**Hand-over: servo motor for a builder of packaging and handling machines**

The customer needs a compact servo motor with a holding brake and absolute multiturn feedback. It drives belt pulleys and gearboxes, often on vertical axes.

**Performance**
- 3 Nm continuous at standstill, 1.5 Nm at 6,000 rpm (about 950 W), 10.5 Nm peak.
- Cogging below 1 % of the standstill torque.
- With the power off, the brake holds 3 Nm.
- Position is known at power-up over at least 1,000 turns.

**What it fits**
- Machine: 96 mm square flange, 80 j6 spigot 3 mm high, four 6.6 mm holes on a 100 mm circle. The M6 screws are tightened from the motor's side.
- Shaft end: plain, 19 k6 x 40 mm, M6 centre thread, shoulder in the flange plane.
- Inverter: 400 V mains, 600 V DC link, 24 V for the brake.
- Cables: M23 plugs, 6-pin power and 17-pin signal. The fitter chooses whether they leave forwards, backwards or sideways.

**Loads and surroundings**
- 400 N radially at the middle of the shaft end; 150 N axially, either way.
- IP65, water jets; gear oil may stand at the shaft.
- 40 °C ambient, no fan and no cooling water.

**Room**
- At most 240 mm behind the flange face.
- Connectors at most 90 mm from the shaft axis, measured square to the flange's sides. Nothing else more than 1 mm outside the flange's square.
- At most 6.5 kg.

**Business**
- 20,000 a year. A premium product: accuracy and uptime sell it, though waste still hurts.
- We are an electric motor works. Our lathes hold no diameter band of 0.020 mm or less; anything finer has to be ground.

**Design reasoning**

## What the shaft end asks of the motor

The side load acts 20 mm ahead of the flange. With bearing centres 17.5 and 147.5 mm behind it, the front bearing takes 400 × 167.5 / 130 = 515 N and the rear one 115 N. A 6005 in front is rated at about 11 kN. Its 25 mm bore also leaves a shoulder behind the 19 mm shaft end.

Bending is worst in the relief groove at that shoulder, 18.5 mm across: 400 N × 20 mm / 622 mm³ = 13 MPa. Peak torque raises that to 20, and a threefold notch effect to 60, against about 250 MPa for C45 in endless bending. Strength therefore doesn't size the shaft; seats and fits do.

No fan means that heat leaves through the skin and the flange. The motor needs short metal paths and bare metal joints.

## Five sections in a row

From the flange back: front shield 27 mm, stator stack 58, rear shield 60, encoder housing 35.5, cover 31.5. That makes 212 mm. A channel along each corner lets a key reach the mounting screws.

| Choice | Taken | Alternative | Why it loses |
|---|---|---|---|
| Outer wall | The stack itself, clamped between shields | Round stack in a 5 mm aluminium sleeve | At the corner channels the iron behind the teeth falls from 9 to 4.3 mm, and heat crosses one more joint |
| Brake | Inboard of the rear bearing | Outboard of it | The span falls from 130 to 91 mm, the front bearing's load rises to 565 N, and the encoder hangs 39 mm further out |
| Fixed bearing | Rear | Front | The stack is made up to length within half a sheet, 0.25 mm. That is the whole brake gap, and it would have to be set in a closed motor |
| Stator leads | Keyed connectors that mate as the motor closes | Loose leads joined before closing | The slack would fold up beside the turning brake armature |

## Getting 3 Nm from a 52 mm bore

Twelve teeth face eight poles. Each tooth has 40 turns of 0.63 mm wire, with four coils in series per phase. The rotor is 51 mm across, which leaves a 0.5 mm gap.

With 0.94 T assumed in the gap, winding factor 0.866 and stagger factor 0.966, the torque at 4.4 A (6.2 A crest) is 1.5 × 160 × 0.866 × 0.966 × 0.94 × 0.053 × 0.0515 × 6.2 = 3.2 Nm. The same figures give about 264 V between phases at 6,000 rpm; a 600 V link can make 424 V. Peak torque needs about 15 A.

The copper works hard: 4.4 A / 0.312 mm² = 14 A/mm². At an estimated 1.5 Ω per phase it makes 3 × 4.4² × 1.5 = 87 W at standstill when cold, and about 130 W at 155 °C. Resin fills the winding and carries that heat into the iron.

## Smooth turning, and magnets that stay on

Cogging repeats every 15°. The magnets therefore lie in two rows, 7.5° apart, so that the rows' pulses oppose. One rotor sheet serves both rows: the second half of the core is turned over.

At 6,000 rpm an 8.5 g magnet pulls outward with 0.0085 × 0.0233 × 628² = 78 N. Eight of them put 100 N of hoop tension in a glass-fibre bandage of 0.3 × 26.5 mm, about 13 MPa of the several hundred it can bear. Drawn rings trap the bandage's edges on brass end plates, which are also where the rotor is balanced by drilling.

## Keeping the brake gap at 0.25 mm

The bought permanent-magnet brake holds 4 Nm without power and accepts a gap of 0.2 to 0.5 mm. A shim between its pilot and the rear bearing sets the gap in steps of 0.05 mm.

A 90 N wave spring in front pushes the rotor back and takes up thermal growth. An inward push of 150 N adds to it, so the bearing cap sees 240 N. An outward pull above 90 N overcomes the spring and moves the rotor forward. The gap then grows by the bearing's play of about 0.15 mm, to 0.40 mm.

## Centring without a housing

Five round sheets at each end of the stack form a spigot, ground to 81.94 mm on the stacking mandrel. It enters an 82 mm register in each shield, so both bearings follow the stator bore. The middle 58 body sheets are stacked half a turn round, which cancels the strip's wedge and keeps the shields parallel.

Four M5 × 120 tie screws clamp shields and stack, with 9.5 mm in the front shield's threads.

## Keeping water and oil out

A 25 × 40 × 7 lip seal faces outward, toward the water or oil. Flange sealant closes both stack joints. An O-ring squeezed 22 % closes the encoder housing, and a moulded cord squeezed 21 % the cover. All these joints still meet metal on metal. The edges of the sheets are closed only by baked resin, 0.3 mm thick, and paint.

## Leads, earth and connectors

The phases cross into the rear shield through one keyed connector and the winding's temperature sensor through another. Phase, brake and earth leads rise into the power socket on top. A clip keeps the brake and earth leads off the armature. Fourteen cores run from the encoder to the signal socket on the side. Grommets gather each bundle on its swivel axis, so that turning the elbow twists the leads little.

Spring pins and four weld seams carry the earth to every sheet and to the front shield.

## Pieces and how they are made

At this volume the motors use about 2.5 million stator sheets and 2.2 million rotor sheets a year. Dies pay for sheets and castings alike. Rotor sheets fit in the stator bores' offcuts, which can save steel.

| Pieces | Material | Process, and what it asks of the shape |
|---|---|---|
| Shields, encoder housing, cover | Aluminium A380 | Die casting: draft, cored holes, about 0.5 mm stock on machined faces. The front shield's spigot is ground: relief groove for the wheel |
| 116 stator, 10 register, 108 rotor sheets | Steel M400-50A, 0.5 mm | Progressive dies; rounded slot corners |
| 2 end insulators | PPS-GF40 | Injection moulding: flat back on the parting plane |
| Shaft | Steel C45 | Turned, hardened under the seal, ground; relief grooves for the wheel |
| 2 rotor end plates | Brass C260 | Stamped flat |
| 2 bandage rings | Stainless 304 | Drawn shallow, 1 mm inner bend |
| Bearing cap | Mild steel S235 | Stamped flat, zinc-plated |
| Cover seal | FKM | Moulded to its groove |
| 2 grommets | Silicone | Cut from sheet |

Bearings, brake, encoder, magnets, M23 sockets, lip seal, internal connectors and screws are bought.

## Building it from both ends

1. Weld the stack and grind its spigots; insulate, wind and impregnate it.
2. Rivet the rotor core, press it on the shaft, fit magnets and bandage. Balance it before the brake hub covers the rear plate.
3. Wire the open rear shield and lower it over the standing rotor. The brake's own magnet holds it shut while a depth gauge gives the shim. Press on the rear bearing.
4. Set the stator on the front shield, guide in the rotor with its rear shield, and tighten the tie screws.
5. Press in the lip seal, then fit encoder, housing and cover.

For service, two screws open the cover and four more free the encoder housing. The lip seal sits at the front.

## Check against the brief

| Target | Verdict |
|---|---|
| 3 Nm standstill, 1.5 Nm at 6,000 rpm, 10.5 Nm peak | To be tested; the heat at 14 A/mm² is the main risk. The field of hot magnets and the iron loss at 400 Hz must be worked out first |
| Cogging below 1 % | To be tested |
| Brake holds 3 Nm | Not shown hot: rated 4 Nm, but heat weakens its magnet; the maker must confirm 3 Nm |
| Position over 1,000 turns | Met: 4,096 |
| Flange, holes, shaft end | Met: 96 mm square, four 6.6 holes on 100; 19 k6 × 40, M6, shoulder in the flange plane |
| Spigot 80 j6 | Met: ground to +0.012/−0.007 mm. A turned band of 0.021 avoids grinding the shield, but puts the lower limit at −0.009, and the customer's fit comes first |
| Supply and plugs | Met: winding for a 600 V link, 24 V brake, 6 and 17 pins, 270° swivels |
| 400 N radial | Met: 515 N on the front bearing gives (11,000 / 515)³ million turns, 27,000 h at 6,000 rpm; the shaft sees 60 of 250 MPa. Grease life is still to be worked out |
| 150 N axial | Strength and brake gap met: 240 N against about 2,000 N of clamping by the cap's screws, and 0.40 of 0.5 mm; rear bearing life under steady thrust, about 14,000 h by calculation, to be tested |
| IP65, gear oil | To be tested; the resin-closed sheet edges are the weak spot, and the seal's lip may wear at 7.9 m/s where no oil wets it |
| 40 °C without fan or water | To be tested. Even if all the skin reaches 110 °C, it sheds only about 0.09 m² × 15 W/m²K × 70 K = 95 W, but copper at 155 °C and brake make 143 W. The customer must say what the flange can pass on; if too little, the stack must grow |
| 240 mm long | Met: 212 |
| Connectors within 90 mm | Met: 81.8 square to the sides, in every swivel position |
| Rest within the flange's square | Met: the body is 96 square, screw heads lie inside it |
| 6.5 kg | Met: 5.4 kg planned; the pieces add up to about 5.9 kg |
| Cost | Not costed |

design.py (build123d, millimetres) builds the pieces and their assembly, and ends with product, the parts list, where each made piece names the folder of its shop programs. Its other words: bodies: what moves as one, the first standing still; joins: how the copies of a body hold; joints: a tree, each at 0 in the pose drawn; holds_by: the pair that keeps a setting, or hand, or load; cables: drawn only; order: each copy with the way it comes from, and how far; show: about six seconds of the product at work; stands: false if it is held, hung or bolted down; mounted: what a wall, door or bench holds; in_place: wound, tied or threaded where it sits; yearly: how many are made in a year; spec: the ratings, loads, sizes and flows of such a product; drives: what moves each axis; tolerances: datums, sizes and fits that matter, by piece. Part 1 of 3:

FILE: design.py
"""Permanent-magnet servo motor: 96 mm flange, 3 Nm, 6000 rpm, with holding brake and multiturn encoder.

Pieces are built along their own Z, which is the shaft's axis and points to the rear; their Y is up.
"""
import math
from functools import cache

from build123d import *


# ---------------------------------------------------------------- sizes
# Section of the body: a square with a channel along each corner
FLANGE = 96
AXIS_HEIGHT = FLANGE / 2
LOBE = 59  # width of each flat between the channels
CHANNEL_R = 8
EDGE_R = 2
SCREW_CIRCLE_R = 50  # body screws stand in the corners of the flats, like a pinwheel
TIE_ANGLE, HOUSING_ANGLE = 60, 30
DOWEL_R, DOWEL_D, DOWEL_LEN, DOWEL_HOLE = 43.3, 2.5, 8, 2.6  # clocks both joints of the encoder housing
DOWEL_IN, DOWEL_ROOM = 5, 4  # pressed so deep; depth of the hole that takes its free end
DOWEL_SEAT, DOWEL_PILOT, DOWEL_DRILLED, DOWEL_LEAD = 2.48, 2.3, 5.6, 0.2  # reamed under size
COVER_DOWEL_R = 42.2  # inside the cover's seal
REGISTER_D, REGISTER_DEPTH = 82, 3.5
REGISTER_PLAY = 0.06  # of the turned or ground spigot in it
STACK_SPIGOT_D = REGISTER_D - REGISTER_PLAY
EARTH_PIN_D, EARTH_PIN_LEN, EARTH_PIN_WALL = 2.5, 16, 0.5  # ISO 8752: clocks each end of the stack, and bites into sheets and shield to earth them
EARTH_PIN_ROOM = EARTH_PIN_LEN / 2 + 0.5
LEAD = 0.5  # lead-in chamfers

# The five sections, from the flange face back; they meet on bare faces, which carry the screws' load and the heat
FRONT_LEN, REAR_LEN, HOUSING_LEN, COVER_LEN = 27, 60, 35.5, 31.5
SHEET, STATOR_SHEETS = 0.5, 116
STACK_LEN = SHEET * STATOR_SHEETS
TURNED_SHEETS = range(STATOR_SHEETS // 4, 3 * STATOR_SHEETS // 4)  # stacked half a turn round: the strip's wedge cancels, and the shields sit parallel
STACK_X = FRONT_LEN
REAR_X = STACK_X + STACK_LEN
HOUSING_X = REAR_X + REAR_LEN
COVER_X = HOUSING_X + HOUSING_LEN

# Inside of the die castings: a round room with a bay behind each flat
STOCK = 0.5  # left on faces that are machined
ROOM_R = REGISTER_D / 2 - STOCK
BAY_REACH, PAD_REACH = 44, 40.7  # to the plain wall, and to a pad that takes blind holes
BAY_OPEN, BAY_NOTCH = 25, 16.5  # a bay's side at a free corner, and at one that holds a screw
SHIELD_BAYS = [(BAY_OPEN, BAY_OPEN)] * 4  # left and right side, flat by flat
HOUSING_BAYS = [(BAY_NOTCH, BAY_NOTCH), (BAY_NOTCH, BAY_OPEN)] * 2
BOSS_R = 4.4  # round the screws that pass the room
ROOM_CORNER_R = 2.5
DOWEL_PAD, COVER_PAD_REACH = (-3, 3), 39.8
PIN_DRAFT = 2
CORING = 0.96  # pins that only lighten a corner stand this share of the screw circle out

# Front shield; IEC flange: spigot 80 j6, four holes on a circle of 100
FLANGE_T, FLANGE_CORNERS, FLANGE_CORNER_R = 9, 120, 4
FLANGE_BREAK = 0.4  # on the rim of the flange's face and the mouths of its holes
SPIGOT_D, SPIGOT_H = 80, 3
SPIGOT_FIELD = (-0.007, 0.012)  # j6: a band of 0.019 is finer than the lathe holds, so it is ground
SPIGOT_RELIEF_W = 0.8  # run-out of the grinding wheel, at the spigot's root
SPIGOT_RUN_OUT = 0.04  # to the bearing's seat
MOUNT_R, MOUNT_HOLE = 50, 6.6
FRONT_CHANNEL_R, FRONT_ROOT_R = 6, 0.8  # room for the mounting bolts' heads
FRONT_DRAFT = 1
DIMPLE_D, DIMPLE_DEPTH, DIMPLE_X, DIMPLE_Z = 3.5, 0.3, 23, 7  # in the flange's lower side
RECESS_OUT_R, RECESS_IN_R, RECESS_DEPTH = 36, 25, 3  # between spigot and seal
FRONT_FLOOR = 6
NOSE_Z = 1  # the seal's boss stays behind the shaft's shoulder, clear of any hub
FRONT_HUB_R = 26.1
RIBS, RIB_T, RIB_TOP = 8, 2.5, 13  # they end over 3 short of the coils
SEAL_D, SEAL_W, SEAL_SEAT, SEAL_STOP_D = 40, 7, 8.3, 35  # DIN 3760 25 x 40 x 7, its open side outward, against water and gear oil
SEAL_MOUTH = (0.3, 0.8)  # its lead-in, across and along
SPRING_OD, SPRING_ID, SPRING_T, SPRING_H = 46.6, 39.2, 0.6, 2.2  # 90 N; 3.9 high when free
FRONT_BEARING = (25, 47, 12, 32)  # 6005: bore, outside, width, inner ring
FRONT_BEARING_X = 11.5
SPRING_X = FRONT_BEARING_X - SPRING_H
FRONT_HUB_END = FRONT_BEARING_X + FRONT_BEARING[2]
TIE_HOLE, TIE_LEN, TIE_THREAD = 5.5, 120, 11.5

# Rear shield
REAR_DRAFT, REAR_ROOM_DRAFT = 0.7, 1.3
REAR_FLOOR, REAR_BOSS_Z = 55, 44
NOTCH_R = 5.25
TIE_NOTCH_DEPTH, TIE_NOTCH_FROM = 7.5, 15
REAR_SPIGOT_H, REAR_SPIGOT_IN_R = 3.3, 38
HOUSING_RING, RING_GROOVE_D, RING_GROOVE_W, RING_GROOVE_Z = (80, 1), 80.45, 1.5, 0.8  # O-ring on that spigot, squeezed 22 %
REAR_BEARING = (15, 35, 11, 21.4)  # 6202
BRAKE_SEAT = REAR_FLOOR - STOCK
BRAKE_PILOT = 2  # the brake's pilot stands so far in the bearing's bore, and is the outer ring's shoulder
SHIM = (25, 34.9, 0.5)  # DIN 988, on that pilot: chosen from 0.2 to 0.8 in steps of 0.05, it sets the brake's gap
REAR_BEARING_Z = BRAKE_SEAT + BRAKE_PILOT + SHIM[2]
CAP_Z = REAR_BEARING_Z + REAR_BEARING[2]
CAP_D, CAP_BORE, CAP_T, CAP_HOLE = 55, 29, 2.5, 3.4  # clamps the outer ring
CAP_SCREW_R, CAP_SCREWS, CAP_BOSS_D, CAP_THREAD = 22, 3, 7, 8
REAR_HUB_R, REAR_HUB_END = 21.5, CAP_Z - 0.5  # the ring stands out of the hub with any shim
POST_R, POST_D, POST_THREAD = 32.5, 7, 7  # as high as the hub, they carry the encoder's torque support
HOUSING_THREAD = 8.5
LEDGE_R, LEDGE_Z, LEDGE_W, LEDGE_DRAFT, LEDGE_THREAD = 40.3, 25, 7, 1.5, 6  # one on each side wall carries a receptacle
SENSOR_HOLE, SENSOR_HOLE_R, SENSOR_HOLE_ANGLE = 5, 34.5, 210
SLEEVE_BORE, SLEEVE_D, SLEEVE_LEN = 3, 5.4, 8  # lines that hole
CLIP_Z, CLIP_PAD, CLIP_LEN, CLIP_BORE, CLIP_H = 28, 10, 6, 4, 3.2  # keeps the earth and brake leads off the brake's armature
EARTH_AT = (8, 34)
LUG_W, LUG_T, LUG_REACH, LUG_TUBE = 8, 1.6, 14, 4.2  # the earth lead's ring terminal
LOCK_WASHER = (4.1, 7.6, 0.9)  # DIN 127 B 4, pressed flat

# Encoder housing and cover
HOUSING_DRAFT, HOUSING_ROOM_DRAFT = 0.8, 1.7
HOUSING_WALL = 5.5  # front wall, which holds the register
HOUSING_NOTCH_DEPTH, HOUSING_NOTCH_FROM, HOUSING_HOLE = 12.5, 19.5, 4.5
COVER_THREAD = 11
CORD, CORD_GROOVE_W, CORD_GROOVE_DEPTH, CORD_LAND = 1.2, 1.5, 0.95, 1.3  # the cover's seal, squeezed 21 %, runs so far outside the housing's room
CORD_NUB_PITCH, CORD_NUB_D, CORD_NUB_H = 25, 1.8, 0.7  # nubs wedge that seal in its groove
COVER_INSET, COVER_DRAFT = 0.4, 2
COVER_CROWN_R = 530  # its end is gently arched from side to side
COVER_NARROW = 68  # across its stepped-in sides
COVER_FLANGE_T, COVER_SCREW_SEAT, COVER_HOLE = 9.5, 6.5, 5.3
COVER_WALL, COVER_END_WALL, COVER_FLANGE_ROOM = 3, 3.5, 4.5
COVER_EDGE_R, COVER_STEP_R, COVER_END_R = 1.5, 1, 0.5
BAND_X, BAND_W, BAND_DEPTH = 7.5, 16, 0.8

# Stator: twelve teeth with one coil each
TEETH = 12
TOOTH_ANGLE = 180 / TEETH
BORE_D, TOOTH_W, SHOE_AT, YOKE_AT, SLOT_MOUTH, SLOT_R = 52, 7, 27.8, 35.7, 2.5, 0.5
RESIN_T = 0.3
SEAM_W, SEAM_DEPTH, SEAM_R = 3, 0.7, 0.3  # a laser weld runs along the stack in a groove of each flat
REGISTER_SHEETS = 5  # at each end, round outside: the spigot for the end shield
IRON_LEN = STACK_LEN + 2 * REGISTER_SHEETS * SHEET
IRON_X = STACK_X - REGISTER_SHEETS * SHEET
IRON_END = IRON_X + IRON_LEN
LINER_T, LINER_LIP_AT, LINER_OUT = 0.25, 27.4, 3  # its lips turn down into the slot's mouth; 3 of creepage at each end
CLOSURE_T, CLOSURE_SHOE, CLOSURE_YOKE = 0.35, 4.1, 6.5  # its wings end so far from the tooth's middle
INSULATOR_D, INSULATOR_T, INSULATOR_H, INSULATOR_IN, INSULATOR_DRAFT = 79, 3.3, 8.3, 26.7, 0.7
INSULATOR_FLANGE_W, INSULATOR_FLANGE_H = 11.6, 9.3  # round the flanges, the front coil ends are 3 from the bearing's hub
PEG_R, PEG_D, PEG_LEN, PEG_PLAY = 37.6, 1.5, 2, 0.1  # pegs place the insulators on the stack, and the headers on the rear one
PEG_SLOT = 0.6  # an insulator's second peg stands in a radial slot, so much longer than wide, which takes up the scatter of its shrinkage
COIL_IN, COIL_OUT, COIL_END, COIL_GAP = SHOE_AT + LINER_T + CLOSURE_T, YOKE_AT - LINER_T - CLOSURE_T, 4.5, 1
COIL_LEN = IRON_LEN + 2 * (INSULATOR_T + COIL_END)
COIL_FACE_X = IRON_END + INSULATOR_T + COIL_END
LEAD_R = 33.7  # the leads leave the coils here, outside the links between them
SENSOR_D, SENSOR_LEN, SENSOR_R, SENSOR_ANGLE = 3.5, 9, 34.2, 165
SPLICE_D, SPLICE_LEN, SPLICE_ANGLE = 3, 7, 255

# Two keyed connectors part the stator from the rear shield, and mate as it closes: the phases on one side, the sensor on the other
HEADER_X = IRON_END + INSULATOR_H
HEADER_R, HEADER_ANGLE, HEADER_DEEP, HEADER_H, HEADER_FOOT_T = 35.5, 30, 6.6, 6, 1.5
PHASE_HEADER_W, SENSOR_HEADER_W = 15, 9
NOSE_LEN, NOSE_KEY, NOSE_LEAD, NOSE_PLAY = 6, 1.6, 0.8, 0.15
RECEPTACLE_WALL, RECEPTACLE_GAP, RECEPTACLE_END, RECEPTACLE_LUG_T = 1.2, 0.5, 16, 3
UNDER_HEADER = (34, 5.5)  # one phase's lead rises straight into it here

# Rotor: eight poles in two rows
POLES, ROTOR_SHEETS = 8, 108
STAGGER = 180 / math.lcm(TEETH, POLES)
CORE_LEN = SHEET * ROTOR_SHEETS
CORE_X = STACK_X + (STACK_LEN - CORE_LEN) / 2
CORE_BORE, CORE_FLAT, NUB_H, NUB_R = 24, 21.7, 0.8, 0.25
ROD_R, ROD_D, ROD_HOLE, LIGHT_HOLE = 17, 3, 3.1, 5
MAGNET_W, MAGNET_R, MAGNET_CROWN_R, MAGNET_PLAY, MAGNET_END_PLAY = 14, 25.2, 18, 0.05, 0.25
MAGNET_LEN = CORE_LEN / 2 - 2 * MAGNET_END_PLAY
BANDAGE_T, BANDAGE_LAP = 0.3, 2
PLATE_D, PLATE_T, PLATE_BORE = 49.4, 3, 24.2
BALANCE_R, BALANCE_D, BALANCE_DEPTH = 19.5, 5, 0.3  # drilled through, a hole takes off 10 g mm, and four fit between two rods; grade G2.5 leaves 5
RING_BORE, RING_T, RING_H, RING_BEND_R, RING_PLAY = 45, 0.5, 2.75, 1, 0.1  # a drawn ring holds no shrink fit, so it is potted with the bandage
RING_OUT = PLATE_T + 0.25 + RING_T  # from the core to its outer face: the bend seats on the plate's edge

# Holding brake, drawn released. The gap holds for the rotor as the wave spring pushes it back; a pull on the shaft adds only the bearing's own play of 0.15
BRAKE_D, BRAKE_LEN, BRAKE_BORE, BRAKE_GAP = 60, 24, 24, 0.25
BRAKE_SCREW_R, BRAKE_SCREWS, BRAKE_HOLE, BRAKE_THREAD = 26, 3, 4.5, 8
BRAKE_BACK, BRAKE_MAGNET_T, BRAKE_COIL_R = 9, 2.5, (17.5, 26)
BRAKE_LEAD_Z, BRAKE_LEAD_HOLE, BRAKE_LEAD_ANGLE = 6, 5, 105
ARMATURE_T, BRAKE_SPRING_T, HUB_FLANGE_T, HUB_LEN, HUB_D, HUB_BORE = 3, 0.4, 3, 11, 30, 20
BRAKE_X = REAR_X + BRAKE_SEAT - BRAKE_LEN
ARMATURE_X = BRAKE_X - BRAKE_GAP - ARMATURE_T
HUB_X = ARMATURE_X - BRAKE_SPRING_T - HUB_LEN

# Shaft; IEC shaft end 19 k6 x 40, with an M6 centre hole and a square shoulder in the flange's plane
END_D, END_LEN, END_THREAD, END_SINK = 19, 40, 16, 9.6
K6 = 0.01  # middle of the k6 field
K6_FIELDS = {15: (0.001, 0.012), 19: (0.002, 0.015), 25: (0.002, 0.015)}  # ISO 286
END_RUN_OUT = 0.02  # to the front bearing's seat
CORE_GRIP, HUB_GRIP = 0.06, 0.04  # the core's seat is knurled before it is ground, since punched bores scatter
COLLAR_D, FREE_D, NECK_D = 28.4, 23, 19.5
RELIEF_W, RELIEF_DEPTH = 2, 0.25  # run-out of the grinding wheel
SHOULDER_D, SEAL_LEAD = 23.5, 1.7  # from the shoulder's rim a cone leads the seal's lip on
SHAFT_GROOVE_D, SHAFT_GROOVE_W = 14.3, 1.1  # DIN 471 15 x 1
REAR_BEARING_X = REAR_X + REAR_BEARING_Z
SHAFT_GROOVE_X = REAR_BEARING_X + REAR_BEARING[2]
SHAFT_END_X = SHAFT_GROOVE_X + 4.5
TAPER_D, TAPER_LEN, TAPER = 9.25, 13, 1 / 10  # the encoder's 1:10 seat
TAPER_PILOT, TAPER_THREAD = 7.5, 25

# Encoder
ENCODER_D, ENCODER_LEN, ENCODER_FACE, ENCODER_CAP, ENCODER_SHAFT_D = 56, 46, 2.5, 9, 16
SUPPORT_T, SUPPORT_W, SUPPORT_BEND_R, SUPPORT_RING = 0.25, 8, 0.5, (21, 26)
SUPPORT_LEG_R, SUPPORT_FOOT, SUPPORT_RING_Z, SUPPORT_LAND = 28.5, 6, 1.25, (10, 15)  # the legs give 0.04 under 6 N at most
ENCODER_X = REAR_X + REAR_HUB_END + SUPPORT_FOOT
ENCODER_SCREW_SEAT, ENCODER_SCREW_LEN = 26, 50
PLUG, PLUG_R, PLUG_ANGLE = (7, 14, 11), 19, 180
SENSOR_PLUG, SENSOR_PLUG_ANGLE = (7, 5, PLUG[2]), 240  # the winding's sensor loops through the encoder into its harness
PLUG_Z = ENCODER_LEN - PLUG[2] - 2

# Angled M23 sockets
SEAT_AT, SEAT_SIZE, SEAT_R = 47.3, 29, 3.5  # the milled seat, from the axis
WIRE_HOLE, GROMMET_SEAT, GROMMET_GRIP, GROMMET_T = 15, 19, 0.4, 3  # the socket's neck shuts the grommet in
POWER_BUNDLE, SIGNAL_BUNDLE = 6, 4  # across the gathered leads
POWER_Z, POWER_OFF = 15, -8.5  # on the rear shield's top
SIGNAL_Z, SIGNAL_OFF = 18.5, 12.5  # on the encoder housing's side
BASE, BASE_T, BASE_R, BASE_PITCH, BASE_THREAD = 28, 4, 3, 22.6, 4.9
SWIVEL_D, SWIVEL_H, SWIVEL_ROOM, SWIVEL_COLLAR = 20, 6.5, 0.8, 24.5
NECK_OUT_D, NECK_BORE, NECK_REACH = 22, 17, 13.1  # the neck stays inside the heads of the base's screws
HOOD_D, HOOD_TOP, HOOD_END, RIDGE_W, BARREL_Z = 25.5, 34.5, 25, 10, 20.5
HOOD_SCREW_X = -9
HOOD_SEAM_AT, HOOD_STEP_Z, HOOD_STEP = 23, 25.5, 4.5  # the slanting joint of neck and hood crosses the swivel's axis so high, and has a step
BARREL_THREAD, BARREL_RING_D, BARREL_END, BARREL_BORE = 23, 24.5, 43, 20.6  # M23 x 1
THREAD_FROM, THREAD_TO = HOOD_END + 5.6, BARREL_END - 4  # takes the nut of the machine's cable plug
BASE_RING, BASE_RING_Z, SWIVEL_RING, SWIVEL_RING_Z = (23, 1.5), 0.575, (20, 1), 5.6  # O-rings: bore and cord, height
INSERT_BACK, INSERT_FACE, PIN_TIP = 12, 31, 42
POWER_PINS = [(0, 1, 0), (6.5, 5, 90)]  # radius, count, first angle
SIGNAL_PINS = [(0, 1, 0), (3.7, 5, 90), (7.2, 11, 90)]

PITCH = {3: 0.5, 4: 0.7, 5: 0.8, 6: 1}  # metric coarse threads
CAP_HEAD = {3: (5.5, 2.5), 4: (7, 3), 5: (8.5, 4)}  # ISO 4762: head, key
PAINT = "#3b424c paint"
UP = (Align.CENTER, Align.CENTER, Align.MIN)


# ---------------------------------------------------------------- patterns and shared features
def polar(r, angle):
    return r * math.cos(math.radians(angle)), r * math.sin(math.radians(angle))


def circle_of(r, count, start=0):
    return [polar(r, start + k * 360 / count) for k in range(count)]


def on(z, places):
    return [(x, y, z) for x, y in places]


TIE_PLACES = circle_of(SCREW_CIRCLE_R, 4, TIE_ANGLE)
HOUSING_PLACES = circle_of(SCREW_CIRCLE_R, 4, HOUSING_ANGLE)
COVER_PLACES = circle_of(SCREW_CIRCLE_R, 2, TIE_ANGLE)
MOUNT_PLACES = circle_of(MOUNT_R, 4, 45)
DOWEL_AT = (0, -DOWEL_R)
COVER_DOWEL_PLACES = circle_of(COVER_DOWEL_R, 2, 270)
BRAKE_PLACES = circle_of(BRAKE_SCREW_R, BRAKE_SCREWS)
CAP_PLACES = circle_of(CAP_SCREW_R, CAP_SCREWS, 180 / CAP_SCREWS)
POST_PLACES = circle_of(POST_R, 2, 90)
LEDGE_PLACES = circle_of(LEDGE_R, 2)
PEG_ANGLES = (45, 135)  # of the round holes for the rear and the front insulator; each has its slot opposite
PEG_HOLES = [polar(PEG_R, angle) for angle in PEG_ANGLES]
PEG_SLOTS = [[polar(PEG_R + side * PEG_SLOT / 2, angle + 180) for side in (-1, 1)] for angle in PEG_ANGLES]
HEADER_PEG_PLACES = [p for side in (-1, 1) for p in circle_of(PEG_R, 2, HEADER_ANGLE + side * TOOTH_ANGLE)]
BALANCE_AT = polar(BALANCE_R, 45)
DIMPLE_AT = (DIMPLE_X, (DIMPLE_Z + STOCK) * math.tan(math.radians(FRONT_DRAFT)) - FLANGE / 2, DIMPLE_Z)
ROD_PLACES = circle_of(ROD_R, 4)
LIGHT_PLACES = circle_of(ROD_R, 4, 45)
BASE_PLACES = [(a * BASE_PITCH / 2, b * BASE_PITCH / 2) for a, b in ((1, 1), (-1, 1), (-1, -1), (1, -1))]
POWER_SEAT = Plane((POWER_OFF, SEAT_AT, POWER_Z), (0, 0, 1), (0, 1, 0))  # X is the way the mouth points
SIGNAL_SEAT = Plane((-SEAT_AT, SIGNAL_OFF, SIGNAL_Z), (0, 0, -1), (-1, 0, 0))
FLIP = Rot(0, 180, 0)


def section(points):
    """A half section for a revolve about Z, from (r, z) or (r, z, corner radius)."""
    with BuildSketch(Plane.XZ) as profile:
        with BuildLine():
            Polyline(*[p[:2] for p in points], close=True)
        make_face()
        for radius in sorted({p[2] for p in points if len(p) == 3}):
            fillet([v for v in profile.vertices() if any(p[2:] == (radius,) and math.dist(p[:2], (v.X, v.Y)) < 1e-4 for p in points)], radius)
    return profile.sketch


def outline_of(points):
    """A flat outline from (x, y) or (x, y, corner radius)."""
    return Plane.XZ.location.inverse() * section(points)


def drafted(sketch, start, end, angle, end_r=0):
    """The sketch drawn from height start to end, narrowing by the draft angle, its far edge rounded."""
    with BuildPart() as prism:
        extrude(sketch, abs(end - start), dir=(0, 0, 1))
        draft(prism.faces().sort_by(Axis.Z)[1:-1], Plane.XY, angle)
        if end_r:
            fillet(prism.faces().sort_by(Axis.Z)[-1].edges(), end_r)
        if end < start:
            mirror(about=Plane.XY, mode=Mode.REPLACE)
    return Pos(0, 0, start) * prism.part


def tube(inner_r, outer_r, start, end):
    with BuildPart() as ring:
        revolve(section([(inner_r, start), (outer_r, start), (outer_r, end), (inner_r, end)]), Axis.Z)
    return ring.part


def core_pin(d, depth, blind=True):
    """What a tapered die pin leaves below z = 0."""
    tip = d / 2 - depth * math.tan(math.radians(PIN_DRAFT))
    with BuildPart() as pin:
        revolve(section([(0, 0), (d / 2, 0), (tip, -depth, 0.8) if blind else (tip, -depth), (0, -depth)]), Axis.Z)
    return pin.part


def drill_depth(d, thread):
    return thread + 1.6 * PITCH[d]


def point_of(d):
    return d / 2 / math.tan(math.radians(59))


def tapped_hole(d, thread, flat=False):
    """A blind metric thread below z = 0, with its countersink and the drill's point."""
    core, depth = d - PITCH[d], drill_depth(d, thread)
    with BuildPart() as hole:
        revolve(section([(0, 0), (d / 2 + 0.2, 0), (d / 2, -0.2), (d / 2, -thread), (core / 2, -thread), (core / 2, -depth),
                         (0, -depth - (0 if flat else point_of(core)))]), Axis.Z)
    return hole.part


def dowel_seat():
    """A blind, reamed hole below z = 0 with a lead-in."""
    r, pilot, depth = DOWEL_SEAT / 2, DOWEL_PILOT / 2, DOWEL_DRILLED
    with BuildPart() as hole:
        revolve(section([(0, 0), (r + DOWEL_LEAD, 0), (r, -DOWEL_LEAD), (r, -DOWEL_IN), (pilot, -DOWEL_IN), (pilot, -depth), (0, -depth - point_of(DOWEL_PILOT))]), Axis.Z)
    return hole.part


def drilled_hole(d, depth, lead=0):
    """A blind hole below z = 0, with the drill's point."""
    mouth = [(d / 2 + lead, 0), (d / 2, -lead)] if lead else [(d / 2, 0)]
    with BuildPart() as hole:
        revolve(section([(0, 0), *mouth, (d / 2, -depth), (0, -depth - point_of(d))]), Axis.Z)
    return hole.part


def dowel_hole():
    """The drilled hole that goes over a dowel's free end."""
    return drilled_hole(DOWEL_HOLE, DOWEL_ROOM, DOWEL_LEAD)


def earth_pin_hole():
    return drilled_hole(EARTH_PIN_D, EARTH_PIN_ROOM, DOWEL_LEAD)


def turned(corners, angle):
    c, s = polar(1, angle)
    return [(x * c - y * s, x * s + y * c, *r) for x, y, *r in corners]


def body_corners(inset=0, on_flat=()):
    """Corners of the body's section, with their radii."""
    flat, side = FLANGE / 2 - inset, LOBE / 2 - inset
    quarter = [*on_flat, (flat, side, EDGE_R - inset), (side, side, CHANNEL_R + inset), (side, flat, EDGE_R - inset)]
    return [p for k in range(4) for p in turned(quarter, 90 * k)]


def room_outline(bays, pads=(), bosses=(), inset=0, narrow=0):
    """The room in a casting. pads: (flat, (from, to), reach) of thicker wall, flat 0 on top."""
    with BuildSketch() as room:
        Circle(ROOM_R - inset)
        for flat, (left, right) in enumerate(bays):
            with Locations(Rot(0, 0, 90 * flat) * Pos((right - left) / 2, 0)):
                Rectangle(left + right - 2 * inset, BAY_REACH - inset, align=(Align.CENTER, Align.MIN))
        if bosses:
            with Locations(*bosses):
                Circle(BOSS_R + inset, mode=Mode.SUBTRACT)
        if narrow:
            Rectangle(FLANGE, narrow, mode=Mode.INTERSECT)
        for flat, (a, b), reach in pads:
            low, rise = reach - inset, BAY_REACH - reach + 1
            with Locations(Rot(0, 0, 90 * flat)):
                Polygon((a, low), (b, low), (b + rise, low + rise), (a - rise, low + rise), align=None, mode=Mode.SUBTRACT)
        fillet(room.vertices(), ROOM_CORNER_R)
    return room.sketch


def notch_corners(start, hand):
    """The notch for a screw's head in the right (hand 1) or left (-1) corner of the top flat; it meets the flat at start."""
    x, y = polar(SCREW_CIRCLE_R, TIE_ANGLE)
    dx, dy = x - start, y - FLANGE / 2
    lean = math.atan2(dy, dx) - math.asin(NOTCH_R / math.hypot(dx, dy))
    floor, out = y - NOTCH_R, FLANGE / 2 + 3
    along = lambda height: start + (height - FLANGE / 2) / math.tan(lean)
    corners = [(along(out), out), (along(floor), floor, NOTCH_R), (LOBE / 2 + 3, floor), (LOBE / 2 + 3, out)]
    return [(hand * p[0], *p[1:]) for p in corners[::hand]]


def notch(start, hand, floor, top):
    """That notch as the die forms it, opening toward the rear."""
    flare = (top - floor) * math.tan(math.radians(PIN_DRAFT))
    with BuildSketch() as mouth:
        add(outline_of(notch_corners(start, hand)))
        offset(amount=flare, kind=Kind.INTERSECTION)
    return drafted(mouth.sketch, top, floor, PIN_DRAFT, 0.8)


def register_bore():
    """The female register and the facing cut of an open end that looks toward -Z."""
    r = REGISTER_D / 2
    with BuildPart() as bore:
        revolve(section([(0, -1), (FLANGE, -1), (FLANGE, 0), (r + LEAD, 0), (r, LEAD), (r, REGISTER_DEPTH), (0, REGISTER_DEPTH)]), Axis.Z)
    return bore.part


def socket_seat():
    """The milled seat of an M23 socket: four M3 on a square of 22.6, and the hole for its wires with the grommet's seat."""
    with BuildPart() as seat:
        with BuildSketch():
            RectangleRounded(SEAT_SIZE, SEAT_SIZE, SEAT_R)
        extrude(amount=2)
        revolve(section([(0, 0), (GROMMET_SEAT / 2 + LEAD, 0), (GROMMET_SEAT / 2, -LEAD), (GROMMET_SEAT / 2, -GROMMET_T), (WIRE_HOLE / 2, -GROMMET_T), (WIRE_HOLE / 2, -11),
                         (0, -11)]), Axis.Z)
        with Locations(*BASE_PLACES):
            add(tapped_hole(3, BASE_THREAD, flat=True))
    return seat.part


# ---------------------------------------------------------------- die castings
SHIELD_PAD = (2, DOWEL_PAD, PAD_REACH)
COVER_PADS = [(0, DOWEL_PAD, COVER_PAD_REACH), (2, DOWEL_PAD, COVER_PAD_REACH)]


def flange_outline():
    with BuildSketch() as flange:
        Rectangle(FLANGE, FLANGE)
        Circle(FLANGE_CORNERS / 2, mode=Mode.INTERSECT)
        fillet(flange.vertices(), FLANGE_CORNER_R)
    return flange.sketch


@cache
def front_shield_casting():
    top, bore_r = FRONT_LEN + STOCK, FRONT_BEARING[1] / 2
    side = LOBE / 2 - (top + STOCK) * math.tan(math.radians(FRONT_DRAFT))
    channel = outline_of([(side, side, FRONT_CHANNEL_R), (FLANGE, side), (FLANGE, FLANGE), (side, FLANGE)])
    with BuildPart() as room:  # between hub and wall, less the ribs
        add(drafted(room_outline(SHIELD_BAYS, [SHIELD_PAD], TIE_PLACES), top, FRONT_FLOOR, PIN_DRAFT, 1.5))
        hub = section([(0, 0), (FRONT_HUB_R + 4, 0), (FRONT_HUB_R + 4, FRONT_FLOOR), (FRONT_HUB_R + 0.6, FRONT_FLOOR, 1.5), (FRONT_HUB_R, FRONT_HUB_END + STOCK),
                       (0, FRONT_HUB_END + STOCK)])
        revolve(Rot(0, 0, 180 / RIBS) * hub, Axis.Z, mode=Mode.SUBTRACT)
        rib = outline_of([(0, -RIB_T / 2 - 0.5), (FLANGE, -RIB_T / 2 - 0.5), (FLANGE, RIB_T / 2 + 0.5), (0, RIB_T / 2 + 0.5)])
        with PolarLocations(bore_r, RIBS, 180 / RIBS):
            add(drafted(rib, FRONT_FLOOR - 1, RIB_TOP, 2.5, 0.8), mode=Mode.SUBTRACT)
    with BuildPart() as shield:
        add(drafted(flange_outline(), -STOCK, top, FRONT_DRAFT))
        with PolarLocations(0, 4):
            add(drafted(channel, top, FLANGE_T, FRONT_DRAFT, FRONT_ROOT_R), mode=Mode.SUBTRACT)
        rims = [e for e in shield.edges() if abs(e.center().Z - FLANGE_T) < 0.01 and math.hypot(e.center().X, e.center().Y) > FLANGE_CORNERS / 2 - 0.5]
        fillet(rims, COVER_EDGE_R)  # runs on along the flats' edges
        add(room.part, mode=Mode.SUBTRACT)
        # spigot and seal boss, with the recess between them
        revolve(section([(0, 0), (0, -SPIGOT_H - STOCK), (SPIGOT_D / 2 + STOCK, -SPIGOT_H - STOCK), (SPIGOT_D / 2 + STOCK + 0.2, -STOCK, 0.8), (SPIGOT_D / 2 + 2, -STOCK),
                         (SPIGOT_D / 2 + 2, 0)]), Axis.Z)
        revolve(section([(0, -SPIGOT_H - 1), (RECESS_OUT_R + 0.5, -SPIGOT_H - 1), (RECESS_OUT_R - 0.5, RECESS_DEPTH, 2.5), (RECESS_IN_R + 0.5, RECESS_DEPTH, 1.5),
                         (RECESS_IN_R - 0.3, NOSE_Z - STOCK), (0, NOSE_Z - STOCK)]), Axis.Z, mode=Mode.SUBTRACT)
        # cored seats of seal and bearing
        revolve(section([(0, NOSE_Z - STOCK), (SEAL_D / 2 - 0.3, NOSE_Z - STOCK), (SEAL_D / 2 - 0.8, SEAL_SEAT - STOCK, 0.8), (SEAL_STOP_D / 2 - STOCK, SEAL_SEAT - STOCK),
                         (SEAL_STOP_D / 2 - 0.3, SPRING_X + STOCK), (bore_r - 0.9, SPRING_X + STOCK, 0.8), (bore_r - 0.3, FRONT_HUB_END + STOCK), (0, FRONT_HUB_END + STOCK)]),
                Axis.Z, mode=Mode.SUBTRACT)
        with Locations(*on(FLANGE_T, MOUNT_PLACES)):
            add(core_pin(MOUNT_HOLE - 0.5, FLANGE_T + STOCK, blind=False), mode=Mode.SUBTRACT)
        with Locations(*on(top, TIE_PLACES)):
            add(core_pin(4, 20), mode=Mode.SUBTRACT)
    return shield.part


def make_front_shield():
    bore_r, spigot_r = FRONT_BEARING[1] / 2, SPIGOT_D / 2
    with BuildPart() as shield:
        add(front_shield_casting())
        # flange face, spigot and seal seat
        revolve(section([(RECESS_OUT_R - 1, -SPIGOT_H - 1), (FLANGE, -SPIGOT_H - 1), (FLANGE, 0), (spigot_r - RELIEF_DEPTH, 0),
                         (spigot_r - RELIEF_DEPTH, -SPIGOT_RELIEF_W), (spigot_r, -SPIGOT_RELIEF_W), (spigot_r, LEAD - SPIGOT_H),
                         (spigot_r - LEAD, -SPIGOT_H), (RECESS_OUT_R - 1, -SPIGOT_H)]), Axis.Z, mode=Mode.SUBTRACT)
        revolve(section([(0, -SPIGOT_H), (RECESS_IN_R + 1, -SPIGOT_H), (RECESS_IN_R + 1, NOSE_Z), (SEAL_D / 2 + SEAL_MOUTH[0], NOSE_Z), (SEAL_D / 2, NOSE_Z + SEAL_MOUTH[1]),
                         (SEAL_D / 2, SEAL_SEAT), (0, SEAL_SEAT)]), Axis.Z, mode=Mode.SUBTRACT)
        # bearing seat, 47 H7
        revolve(section([(0, 0), (SEAL_STOP_D / 2, 0), (SEAL_STOP_D / 2, SPRING_X), (bore_r, SPRING_X), (bore_r, FRONT_HUB_END - LEAD), (bore_r + LEAD, FRONT_HUB_END),
                         (FRONT_HUB_R + 1, FRONT_HUB_END), (FRONT_HUB_R + 1, FRONT_LEN), (0, FRONT_LEN)]), Axis.Z, mode=Mode.SUBTRACT)
        with Locations(Pos(0, 0, FRONT_LEN) * FLIP):
            add(register_bore(), mode=Mode.SUBTRACT)
        with Locations(*MOUNT_PLACES):
            Cylinder(MOUNT_HOLE / 2, FLANGE_T + 1, align=UP, mode=Mode.SUBTRACT)
            Cone(MOUNT_HOLE / 2 + FLANGE_BREAK, MOUNT_HOLE / 2, FLANGE_BREAK, align=UP, mode=Mode.SUBTRACT)
        flange_face = shield.faces().filter_by(Plane.XY).filter_by_position(Axis.Z, -0.01, 0.01)[0]
        chamfer(flange_face.outer_wire().edges(), FLANGE_BREAK)
        with Locations(*on(FRONT_LEN, TIE_PLACES)):
            add(tapped_hole(5, TIE_THREAD), mode=Mode.SUBTRACT)
        with Locations(*on(FRONT_LEN, [DOWEL_AT])):
            add(earth_pin_hole(), mode=Mode.SUBTRACT)
        with Locations(Plane(DIMPLE_AT, z_dir=(0, -1, 0)).offset(1)):
            add(drilled_hole(DIMPLE_D, DIMPLE_DEPTH + 1), mode=Mode.SUBTRACT)
    return shield.part


@cache
def rear_shield_casting():
    top, bore_r, seat = REAR_LEN + STOCK, REAR_BEARING[1] / 2, BRAKE_SEAT - STOCK
    hub_end = REAR_HUB_END + STOCK
    pads = [(0, (-LOBE / 2, POWER_OFF + SEAT_SIZE / 2 + 1), PAD_REACH), SHIELD_PAD]
    with BuildPart() as room:
        add(drafted(room_outline(SHIELD_BAYS, pads, TIE_PLACES), -STOCK, REAR_FLOOR, REAR_ROOM_DRAFT, 1))
        for places, r in ((TIE_PLACES, 8.5), (HOUSING_PLACES, 6)):  # bosses under the notches and the threads
            with BuildPart(mode=Mode.PRIVATE) as boss:
                revolve(section([(0, REAR_BOSS_Z), (r, REAR_BOSS_Z, 1.5), (r + 0.6, top), (0, top)]), Axis.Z)
            with Locations(*places):
                add(boss.part, mode=Mode.SUBTRACT)
        revolve(section([(0, seat), (BRAKE_D / 2 - 0.5, seat), (BRAKE_D / 2 + 0.5, REAR_FLOOR), (0, REAR_FLOOR)]), Axis.Z, mode=Mode.SUBTRACT)  # the brake's seat
        half = LEDGE_W / 2 + (top - LEDGE_Z) * math.tan(math.radians(LEDGE_DRAFT))
        ledge = outline_of([(LEDGE_R - half, -half, half - 0.5), (FLANGE, -half), (FLANGE, half), (LEDGE_R - half, half, half - 0.5)])
        with PolarLocations(0, 2):
            add(drafted(ledge, top, LEDGE_Z, LEDGE_DRAFT, 0.8), mode=Mode.SUBTRACT)
        fillet([e for e in room.edges() if abs(e.center().Z - LEDGE_Z) < 0.01 and abs(e.center().X) > BAY_REACH - 1], 0.8)  # runs on along the ledges' sides
    with BuildPart() as shield:
        add(drafted(outline_of(body_corners()), -STOCK, top, REAR_DRAFT))
        add(room.part, mode=Mode.SUBTRACT)
        with PolarLocations(0, 4):
            add(notch(TIE_NOTCH_FROM, 1, REAR_LEN - TIE_NOTCH_DEPTH, top), mode=Mode.SUBTRACT)
        # spigot for the encoder housing, bearing hub with the cap's bosses, and posts for the torque support
        spigot_top = REAR_LEN + REAR_SPIGOT_H + STOCK
        revolve(section([(0, top - 1), (ROOM_R + 2.2, top - 1), (ROOM_R + 2.2, top), (ROOM_R + 1.2, top, 0.8), (ROOM_R + 1, spigot_top), (REAR_SPIGOT_IN_R + 0.3, spigot_top),
                         (REAR_SPIGOT_IN_R, top, 0.8), (REAR_HUB_R, top, 0.8), (REAR_HUB_R - 0.3, hub_end), (0, hub_end)]), Axis.Z)
        for places, r in ((POST_PLACES, POST_D / 2), (CAP_PLACES, CAP_BOSS_D / 2)):
            with BuildPart(mode=Mode.PRIVATE) as post:
                revolve(section([(0, top - 1), (r + 1.5, top - 1), (r + 1.5, top), (r + 0.3, top, 0.8), (r, hub_end), (0, hub_end)]), Axis.Z)
            with Locations(*places):
                add(post.part)
        revolve(section([(0, seat), (bore_r - 0.3, seat), (bore_r - 0.8, hub_end), (0, hub_end)]), Axis.Z, mode=Mode.SUBTRACT)
        with Locations(*on(REAR_LEN - TIE_NOTCH_DEPTH, TIE_PLACES)):
            add(core_pin(TIE_HOLE - 0.5, 17), mode=Mode.SUBTRACT)
        with Locations(*on(top, HOUSING_PLACES)):
            add(core_pin(3.1, 9), mode=Mode.SUBTRACT)
    return shield.part


def make_rear_shield():
    bore_r, spigot_r, spigot_top = REAR_BEARING[1] / 2, (REGISTER_D - REGISTER_PLAY) / 2, REAR_LEN + REAR_SPIGOT_H
    with BuildPart() as shield:
        add(rear_shield_casting())
        add(register_bore(), mode=Mode.SUBTRACT)
        # brake seat, and one bore 35 H7 for the brake's pilot and the bearing
        revolve(section([(0, BRAKE_SEAT - 1), (BRAKE_D / 2 + 1, BRAKE_SEAT - 1), (BRAKE_D / 2 + 1, BRAKE_SEAT), (bore_r + LEAD, BRAKE_SEAT), (bore_r, BRAKE_SEAT + LEAD),
                         (bore_r, REAR_HUB_END - LEAD), (bore_r + LEAD, REAR_HUB_END), (0, REAR_HUB_END)]), Axis.Z, mode=Mode.SUBTRACT)
        # rear face, spigot, and the ends of hub and posts
        revolve(section([(0, REAR_HUB_END), (REAR_SPIGOT_IN_R - 1, REAR_HUB_END), (REAR_SPIGOT_IN_R - 1, spigot_top), (spigot_r - LEAD, spigot_top), (spigot_r, spigot_top - LEAD),
                         (spigot_r, REAR_LEN), (FLANGE, REAR_LEN), (FLANGE, REAR_HUB_END + 1), (0, REAR_HUB_END + 1)]), Axis.Z, mode=Mode.SUBTRACT)
        add(tube(RING_GROOVE_D / 2, REGISTER_D / 2, REAR_LEN + RING_GROOVE_Z, REAR_LEN + RING_GROOVE_Z + RING_GROOVE_W), mode=Mode.SUBTRACT)
        with Locations(*TIE_PLACES):
            Cylinder(TIE_HOLE / 2, REAR_LEN, align=UP, mode=Mode.SUBTRACT)
        for places, d in ((BRAKE_PLACES, BRAKE_HOLE), ([polar(SENSOR_HOLE_R, SENSOR_HOLE_ANGLE)], SENSOR_HOLE), ([EARTH_AT], 4)):
            with Locations(*on(BRAKE_SEAT, places)):
                Cylinder(d / 2, REAR_LEN + 1 - BRAKE_SEAT, align=UP, mode=Mode.SUBTRACT)
        with Locations(*on(REAR_LEN, HOUSING_PLACES)):
            add(tapped_hole(4, HOUSING_THREAD), mode=Mode.SUBTRACT)
        for places, thread in ((POST_PLACES, POST_THREAD), (CAP_PLACES, CAP_THREAD)):
            with Locations(*on(REAR_HUB_END, places)):
                add(tapped_hole(3, thread), mode=Mode.SUBTRACT)
        with Locations(*[Pos(x, y, LEDGE_Z) * FLIP for x, y in LEDGE_PLACES]):
            add(tapped_hole(3, LEDGE_THREAD), mode=Mode.SUBTRACT)
        with Locations(*on(REAR_LEN, [DOWEL_AT])):
            add(dowel_seat(), mode=Mode.SUBTRACT)
        with Locations(Pos(*DOWEL_AT) * FLIP):
            add(earth_pin_hole(), mode=Mode.SUBTRACT)
        with Locations(POWER_SEAT):
            add(socket_seat(), mode=Mode.SUBTRACT)
    return shield.part


@cache
def encoder_housing_casting():
    top, seat = HOUSING_LEN + STOCK, HOUSING_LEN - HOUSING_NOTCH_DEPTH
    pads = [*COVER_PADS, (1, (SIGNAL_OFF - SEAT_SIZE / 2 - 1, LOBE / 2), PAD_REACH)]
    with BuildPart() as housing:
        add(drafted(outline_of(body_corners()), -STOCK, top, HOUSING_DRAFT))
        add(drafted(room_outline(HOUSING_BAYS, pads), top, HOUSING_WALL, HOUSING_ROOM_DRAFT, 1), mode=Mode.SUBTRACT)
        revolve(section([(0, -STOCK), (ROOM_R, -STOCK), (ROOM_R - 0.3, REGISTER_DEPTH - STOCK, 0.8), (REAR_SPIGOT_IN_R - 0.3, REGISTER_DEPTH - STOCK), (REAR_SPIGOT_IN_R, HOUSING_WALL),
                         (0, HOUSING_WALL)]), Axis.Z, mode=Mode.SUBTRACT)
        with PolarLocations(0, 4):
            add(notch(HOUSING_NOTCH_FROM, -1, seat, top), mode=Mode.SUBTRACT)
        with Locations(*on(seat, HOUSING_PLACES)):
            add(core_pin(HOUSING_HOLE - 0.3, seat + STOCK, blind=False), mode=Mode.SUBTRACT)
        with Locations(*on(top, COVER_PLACES)):
            add(core_pin(3.8, 14), mode=Mode.SUBTRACT)
        with Locations(*[Pos(CORING * x, CORING * y, -STOCK) * FLIP for x, y in COVER_PLACES]):  # lighten the bosses from the front
            add(core_pin(7, 20), mode=Mode.SUBTRACT)
    return housing.part


def make_encoder_housing():
    with BuildPart() as housing:
        add(encoder_housing_casting())
        add(register_bore(), mode=Mode.SUBTRACT)
        split(bisect_by=Plane.XY.offset(HOUSING_LEN), keep=Keep.BOTTOM)
        with Locations(*HOUSING_PLACES):
            Cylinder(HOUSING_HOLE / 2, HOUSING_LEN, align=UP, mode=Mode.SUBTRACT)
        with Locations(*on(HOUSING_LEN, COVER_PLACES)):
            add(tapped_hole(5, COVER_THREAD), mode=Mode.SUBTRACT)
        with Locations(*on(HOUSING_LEN, COVER_DOWEL_PLACES)):
            add(dowel_seat(), mode=Mode.SUBTRACT)
        with Locations(Pos(*DOWEL_AT) * FLIP):
            add(dowel_hole(), mode=Mode.SUBTRACT)
        with Locations(SIGNAL_SEAT):
            add(socket_seat(), mode=Mode.SUBTRACT)
    return housing.part


def crowned(solid, top, edge_r):
    """The solid with its end arched across X, top high in the middle, and that end's edge rounded."""
    with BuildPart() as arched:
        add(solid)
        with BuildSketch(Plane.XZ):
            with Locations((0, top - COVER_CROWN_R)):
                Circle(COVER_CROWN_R)
        extrude(amount=FLANGE, both=True, mode=Mode.INTERSECT)
        fillet(arched.faces().sort_by(Axis.Z)[-1].edges(), edge_r)
    return arched.part


@cache
def encoder_cover_casting():
    top = COVER_LEN + 1
    step = COVER_NARROW / 2 - (top - COVER_FLANGE_T) * math.tan(math.radians(COVER_DRAFT))
    with BuildPart() as block:
        add(drafted(outline_of(body_corners(COVER_INSET)), -STOCK, top, COVER_DRAFT))
        with PolarLocations(0, 2):  # top and bottom step in behind the flange
            add(drafted(outline_of([(-FLANGE, step), (FLANGE, step), (FLANGE, FLANGE), (-FLANGE, FLANGE)]), top, COVER_FLANGE_T, COVER_DRAFT, COVER_EDGE_R), mode=Mode.SUBTRACT)
        fillet([e for e in block.edges() if COVER_FLANGE_T + 2 < e.center().Z < top - 2 and abs(abs(e.center().Y) - COVER_NARROW / 2) < 0.6], COVER_STEP_R)
    room = drafted(room_outline(HOUSING_BAYS, inset=2 * COVER_INSET, narrow=COVER_NARROW - 2 * COVER_WALL), 0, top, COVER_DRAFT)
    with BuildPart() as cover:
        add(crowned(block.part, COVER_LEN, COVER_END_R))
        with BuildSketch(Plane.XZ.offset(-FLANGE / 2)):  # the band across its end
            with Locations((BAND_X, COVER_LEN)):
                Trapezoid(BAND_W + 1, 2 * BAND_DEPTH, 60, rotation=180)
        extrude(amount=FLANGE, mode=Mode.SUBTRACT)
        with PolarLocations(0, 2):
            add(notch(HOUSING_NOTCH_FROM, 1, COVER_SCREW_SEAT, COVER_FLANGE_T + 0.5), mode=Mode.SUBTRACT)
        add(drafted(room_outline(HOUSING_BAYS, COVER_PADS, inset=COVER_INSET), -STOCK, COVER_FLANGE_ROOM, COVER_DRAFT, 1), mode=Mode.SUBTRACT)
        add(crowned(room, COVER_LEN - COVER_END_WALL, 1), mode=Mode.SUBTRACT)
        with Locations(*on(COVER_SCREW_SEAT, COVER_PLACES)):
            add(core_pin(COVER_HOLE - 0.5, COVER_SCREW_SEAT + STOCK, blind=False), mode=Mode.SUBTRACT)
        for places, depth in ((HOUSING_PLACES[::2], 25), (HOUSING_PLACES[1::2], 7)):  # lighten the corners from the front
            with Locations(*[Pos(CORING * x, CORING * y, -STOCK) * FLIP for x, y in places]):
                add(core_pin(5, depth), mode=Mode.SUBTRACT)
    return cover.part


def cord_line():
    """The cover's seal runs inside all screws and notches, and outside the dowels."""
    return room_outline(HOUSING_BAYS, inset=-CORD_LAND)


def make_encoder_cover():
    with BuildPart() as cover:
        add(encoder_cover_casting())
        split(bisect_by=Plane.XY, keep=Keep.TOP)
        with Locations(*COVER_PLACES):
            Cylinder(COVER_HOLE / 2, COVER_FLANGE_T, align=UP, mode=Mode.SUBTRACT)
        with Locations(*[Pos(x, y) * FLIP for x, y in COVER_DOWEL_PLACES]):
            add(dowel_hole(), mode=Mode.SUBTRACT)
        with BuildSketch():  # the seal's groove
            offset(cord_line(), CORD_GROOVE_W / 2)
            offset(cord_line(), -CORD_GROOVE_W / 2, mode=Mode.SUBTRACT)
        extrude(amount=CORD_GROOVE_DEPTH, mode=Mode.SUBTRACT)
    return cover.part


# ---------------------------------------------------------------- bearing cap, seal, grommets and clip
def make_bearing_cap():
    with BuildPart() as cap:
        with BuildSketch():
            Circle(CAP_D / 2)
            Circle(CAP_BORE / 2, mode=Mode.SUBTRACT)
            with Locations(*CAP_PLACES):
                Circle(CAP_HOLE / 2, mode=Mode.SUBTRACT)
        extrude(amount=CAP_T)
    return cap.part

def make_cover_seal():
    """A round cord, moulded to the groove's shape, with nubs that keep it there."""
    line = cord_line().face().outer_wire()
    nubs = round(line.length / CORD_NUB_PITCH)
    with BuildPart() as seal:
        with BuildSketch(Plane(line @ 0, z_dir=line % 0)):
            Circle(CORD / 2)
        sweep(path=line)
        with Locations(*[line @ ((k + 0.5) / nubs) for k in range(nubs)]):
            Cylinder(CORD_NUB_D / 2, CORD_NUB_H)
    return seal.part


def grommet(bundle):
    return tube(bundle / 2, (GROMMET_SEAT + GROMMET_GRIP) / 2, 0, GROMMET_T)


def make_power_grommet():
    return grommet(POWER_BUNDLE)


def make_signal_grommet():
    return grommet(SIGNAL_BUNDLE)


def make_sensor_sleeve():
    return tube(SLEEVE_BORE / 2, SLEEVE_D / 2, -SLEEVE_LEN / 2, SLEEVE_LEN / 2)


def make_lead_clip():
    """A pad with an open eye that runs along X."""
    with BuildPart() as clip:
        Box(CLIP_PAD, CLIP_PAD, 0.8, align=UP)
        with BuildSketch(Plane.YZ):
            with Locations((0, CLIP_H)):
                Circle(CLIP_H - 0.3)
                Circle(CLIP_BORE / 2, mode=Mode.SUBTRACT)
                Rectangle(0.7, CLIP_H, align=(Align.CENTER, Align.MIN), mode=Mode.SUBTRACT)
        extrude(amount=CLIP_LEN / 2, both=True)
    return clip.part


# ---------------------------------------------------------------- stator
def by_tooth(u, v):
    """A point of the slot on +X, given along and across the tooth below it."""
    c, s = polar(1, TOOTH_ANGLE)
    return u * c + v * s, v * c - u * s


def by_wall(u, half):
    """The point of that slot which lies u along the tooth, and half below the slot's middle."""
    c, s = polar(1, TOOTH_ANGLE)
    return (u - half * s) / c, -half


def both_sides(low):
    """An outline up to a point on the slot's middle, and its mirror image back."""
    return [*low, *[(x, -y, *r) for x, y, *r in low[-2::-1]]]


def slot_wall(inset, start):
    """The wall of the slot on +X, from one side of its mouth round to the other."""
    half, tooth, r = SLOT_MOUTH / 2 - inset, TOOTH_W / 2 + inset, SLOT_R - inset
    return both_sides([(start, -half), (*by_wall(SHOE_AT + inset, half), SLOT_R + inset), (*by_tooth(SHOE_AT + inset, tooth), r), (*by_tooth(YOKE_AT - inset, tooth), r),
                       (*by_wall(YOKE_AT - inset, 0), r)])


def slot_corners():
    return [(x, y, SLOT_R) for x, y, *_ in slot_wall(0, BORE_D / 2 - 2)]


def seam_corners(rim, beyond=0):
    """The groove for a weld seam, in a rim that crosses +X."""
    root = rim - SEAM_DEPTH
    return [(rim + beyond, -SEAM_W / 2, SEAM_R), (root, -SEAM_W / 4, SEAM_R), (root, SEAM_W / 4, SEAM_R), (rim + beyond, SEAM_W / 2, SEAM_R)]


def stator_corners():
    return body_corners(RESIN_T, seam_corners(FLANGE / 2 - RESIN_T))


def bore_and_slots():
    with BuildSketch() as opening:
        Circle(BORE_D / 2)
        with PolarLocations(0, TEETH):
            add(outline_of(slot_corners()))
    return opening.sketch


def make_stator_lamination():
    with BuildPart() as lamination:
        with BuildSketch():
            add(outline_of(stator_corners()))
            add(bore_and_slots(), mode=Mode.SUBTRACT)
            with Locations(*TIE_PLACES):
                Circle(TIE_HOLE / 2, mode=Mode.SUBTRACT)
            with Locations(DOWEL_AT):
                Circle(EARTH_PIN_D / 2, mode=Mode.SUBTRACT)
        extrude(amount=SHEET)
    return lamination.part


REGISTER_SEAM = seam_corners(STACK_SPIGOT_D / 2, 0.6)


def make_register_lamination():
    """A stator sheet with a round rim: it goes on the stacking mandrel with the others, and the rim is ground true to the welded stack's bore."""
    with BuildPart() as lamination:
        with BuildSketch():
            Circle(STACK_SPIGOT_D / 2)
            add(bore_and_slots(), mode=Mode.SUBTRACT)
            with PolarLocations(0, 4):
                add(outline_of(REGISTER_SEAM), mode=Mode.SUBTRACT)
            with Locations(*PEG_HOLES):
                Circle((PEG_D + PEG_PLAY) / 2, mode=Mode.SUBTRACT)
            for ends in PEG_SLOTS:
                SlotArc(Edge.make_line(*ends), PEG_D + PEG_PLAY, mode=Mode.SUBTRACT)
        extrude(amount=SHEET)
    return lamination.part


def make_stator_resin():
    """The baked impregnating resin closes the laminations' edges and hides the welds: painted, the stack is one smooth wall."""
    with BuildPart() as skin:
        with BuildSketch():
            add(outline_of(body_corners()))
            add(outline_of(body_corners(RESIN_T)), mode=Mode.SUBTRACT)
        extrude(amount=STACK_LEN)
    return skin.part


def make_slot_liner():
    """Creased paper, which springs open against the slot's wall."""
    with BuildPart() as liner:
        extrude(outline_of(slot_wall(0, LINER_LIP_AT) + slot_wall(LINER_T, LINER_LIP_AT)[::-1]), IRON_LEN + 2 * LINER_OUT, dir=(0, 0, 1))
    return liner.part


def make_slot_closure():
    """Two folded papers back to back: the web parts the slot's two phases from end to end, and the wings lap the liner and shut the mouth."""
    shoe, yoke = COIL_IN - CLOSURE_T, COIL_OUT + CLOSURE_T
    corners = both_sides([by_wall(shoe, 0), by_tooth(shoe, CLOSURE_SHOE), by_tooth(COIL_IN, CLOSURE_SHOE), by_wall(COIL_IN, CLOSURE_T), by_wall(COIL_OUT, CLOSURE_T),
                          by_tooth(COIL_OUT, CLOSURE_YOKE), by_tooth(yoke, CLOSURE_YOKE), by_wall(yoke, 0)])
    with BuildPart() as closure:
        extrude(outline_of(corners[:-1]), COIL_LEN / 2, dir=(0, 0, 1), both=True)
    return closure.part


def peg():
    """Below z = 0, with a lead-in."""
    with BuildPart() as pin:
        revolve(section([(0, 0), (PEG_D / 2, 0), (PEG_D / 2, 0.3 - PEG_LEN), (PEG_D / 2 - 0.3, -PEG_LEN), (0, -PEG_LEN)]), Axis.Z)
    return pin.part


def make_end_insulator():
    """Pads over the teeth, between an outer wall and twelve flanges that keep the coil ends off the rotor."""
    lean = (INSULATOR_H - INSULATOR_T) * math.tan(math.radians(INSULATOR_DRAFT))
    with BuildSketch() as outside:
        Circle(INSULATOR_D / 2)
    with BuildSketch() as yoke:
        RegularPolygon(YOKE_AT + lean, TEETH, major_radius=False)
        fillet(yoke.vertices(), 1)
    with BuildSketch() as flange:
        with Locations(((INSULATOR_IN + SHOE_AT) / 2, 0)):
            RectangleRounded(SHOE_AT - INSULATOR_IN, INSULATOR_FLANGE_W, 0.4)
    with BuildPart() as insulator:
        add(drafted(outside.sketch, 0, INSULATOR_H, INSULATOR_DRAFT))
        add(drafted(yoke.sketch, INSULATOR_H, INSULATOR_T, INSULATOR_DRAFT), mode=Mode.SUBTRACT)
        with BuildSketch():
            RegularPolygon(INSULATOR_IN, TEETH, major_radius=False)
            with PolarLocations(0, TEETH):
                add(outline_of(slot_corners()))
        extrude(amount=INSULATOR_T, mode=Mode.SUBTRACT)
        with PolarLocations(0, TEETH, TOOTH_ANGLE):
            add(drafted(flange.sketch, INSULATOR_T, INSULATOR_FLANGE_H, INSULATOR_DRAFT))
        with Locations(*circle_of(PEG_R, 2, PEG_ANGLES[0])):
            add(peg())
        with Locations(*on(INSULATOR_H - PEG_LEN - 0.5, HEADER_PEG_PLACES)):
            Cylinder((PEG_D + PEG_PLAY) / 2, PEG_LEN + 0.5, align=UP, mode=Mode.SUBTRACT)
    return insulator.part


def make_coil():
    """40 turns of 0.63 mm enamelled wire round the tooth on +X."""
    with BuildPart() as coil:
        for u in (COIL_IN, COIL_OUT):
            with BuildSketch(Plane.YZ.offset(u)):
                RectangleRounded(2 * u * math.tan(math.radians(TOOTH_ANGLE)) - COIL_GAP, COIL_LEN, COIL_END - 1)
        loft()
        with BuildSketch(Plane.YZ):
            RectangleRounded(TOOTH_W + 2 * LINER_T, COIL_LEN - 2 * COIL_END, 0.3)
        extrude(amount=YOKE_AT, mode=Mode.SUBTRACT)
    return coil.part


def sleeve(d, length):
    with BuildPart() as body:
        Cylinder(d / 2, length, rotation=(90, 0, 0))
        fillet(body.edges().filter_by(GeomType.CIRCLE), d / 4)
    return body.part


def make_temperature_sensor():
    return sleeve(SENSOR_D, SENSOR_LEN)


def make_star_splice():
    return sleeve(SPLICE_D, SPLICE_LEN)


# ---------------------------------------------------------------- the stator's connectors: about the shaft's axis, on +X; z = 0 is the top of the rear insulator
LEDGE_TOP = REAR_X + LEDGE_Z - HEADER_X


def connector_outline(wide):
    with BuildSketch() as shell:
        with Locations((HEADER_R, 0)):
            RectangleRounded(HEADER_DEEP, wide, 1.5)
    return shell.sketch


def nose_outline(wide, play=0):
    """One corner is cut off as the key."""
    u, v = HEADER_DEEP / 2 - RECEPTACLE_WALL + play, wide / 2 - RECEPTACLE_WALL + play
    return outline_of([(HEADER_R - u, -v), (HEADER_R + u, -v), (HEADER_R + u, v - NOSE_KEY), (HEADER_R + u - NOSE_KEY, v), (HEADER_R - u, v)])


def header(wide):
    """Its foot is pegged on the insulator's wall."""
    with BuildPart() as body:
        revolve(Rot(0, 0, -TOOTH_ANGLE - 3) * section([(YOKE_AT, 0), (INSULATOR_D / 2 - 0.2, 0), (INSULATOR_D / 2 - 0.2, HEADER_FOOT_T), (YOKE_AT, HEADER_FOOT_T)]), Axis.Z,
                2 * TOOTH_ANGLE + 6)
        with Locations(polar(PEG_R, -TOOTH_ANGLE), polar(PEG_R, TOOTH_ANGLE)):
            add(peg())
        extrude(connector_outline(wide), HEADER_H, dir=(0, 0, 1))
        extrude(Pos(0, 0, HEADER_H) * nose_outline(wide), NOSE_LEN, dir=(0, 0, 1))
        chamfer(body.faces().sort_by(Axis.Z)[-1].edges(), NOSE_LEAD)
    return body.part


def make_phase_header():
    with BuildPart() as body:
        add(header(PHASE_HEADER_W))
        with Locations(UNDER_HEADER):
            Cylinder(0.8, HEADER_H - 2, align=UP, mode=Mode.SUBTRACT)
    return body.part


def make_sensor_header():
    return header(SENSOR_HEADER_W)
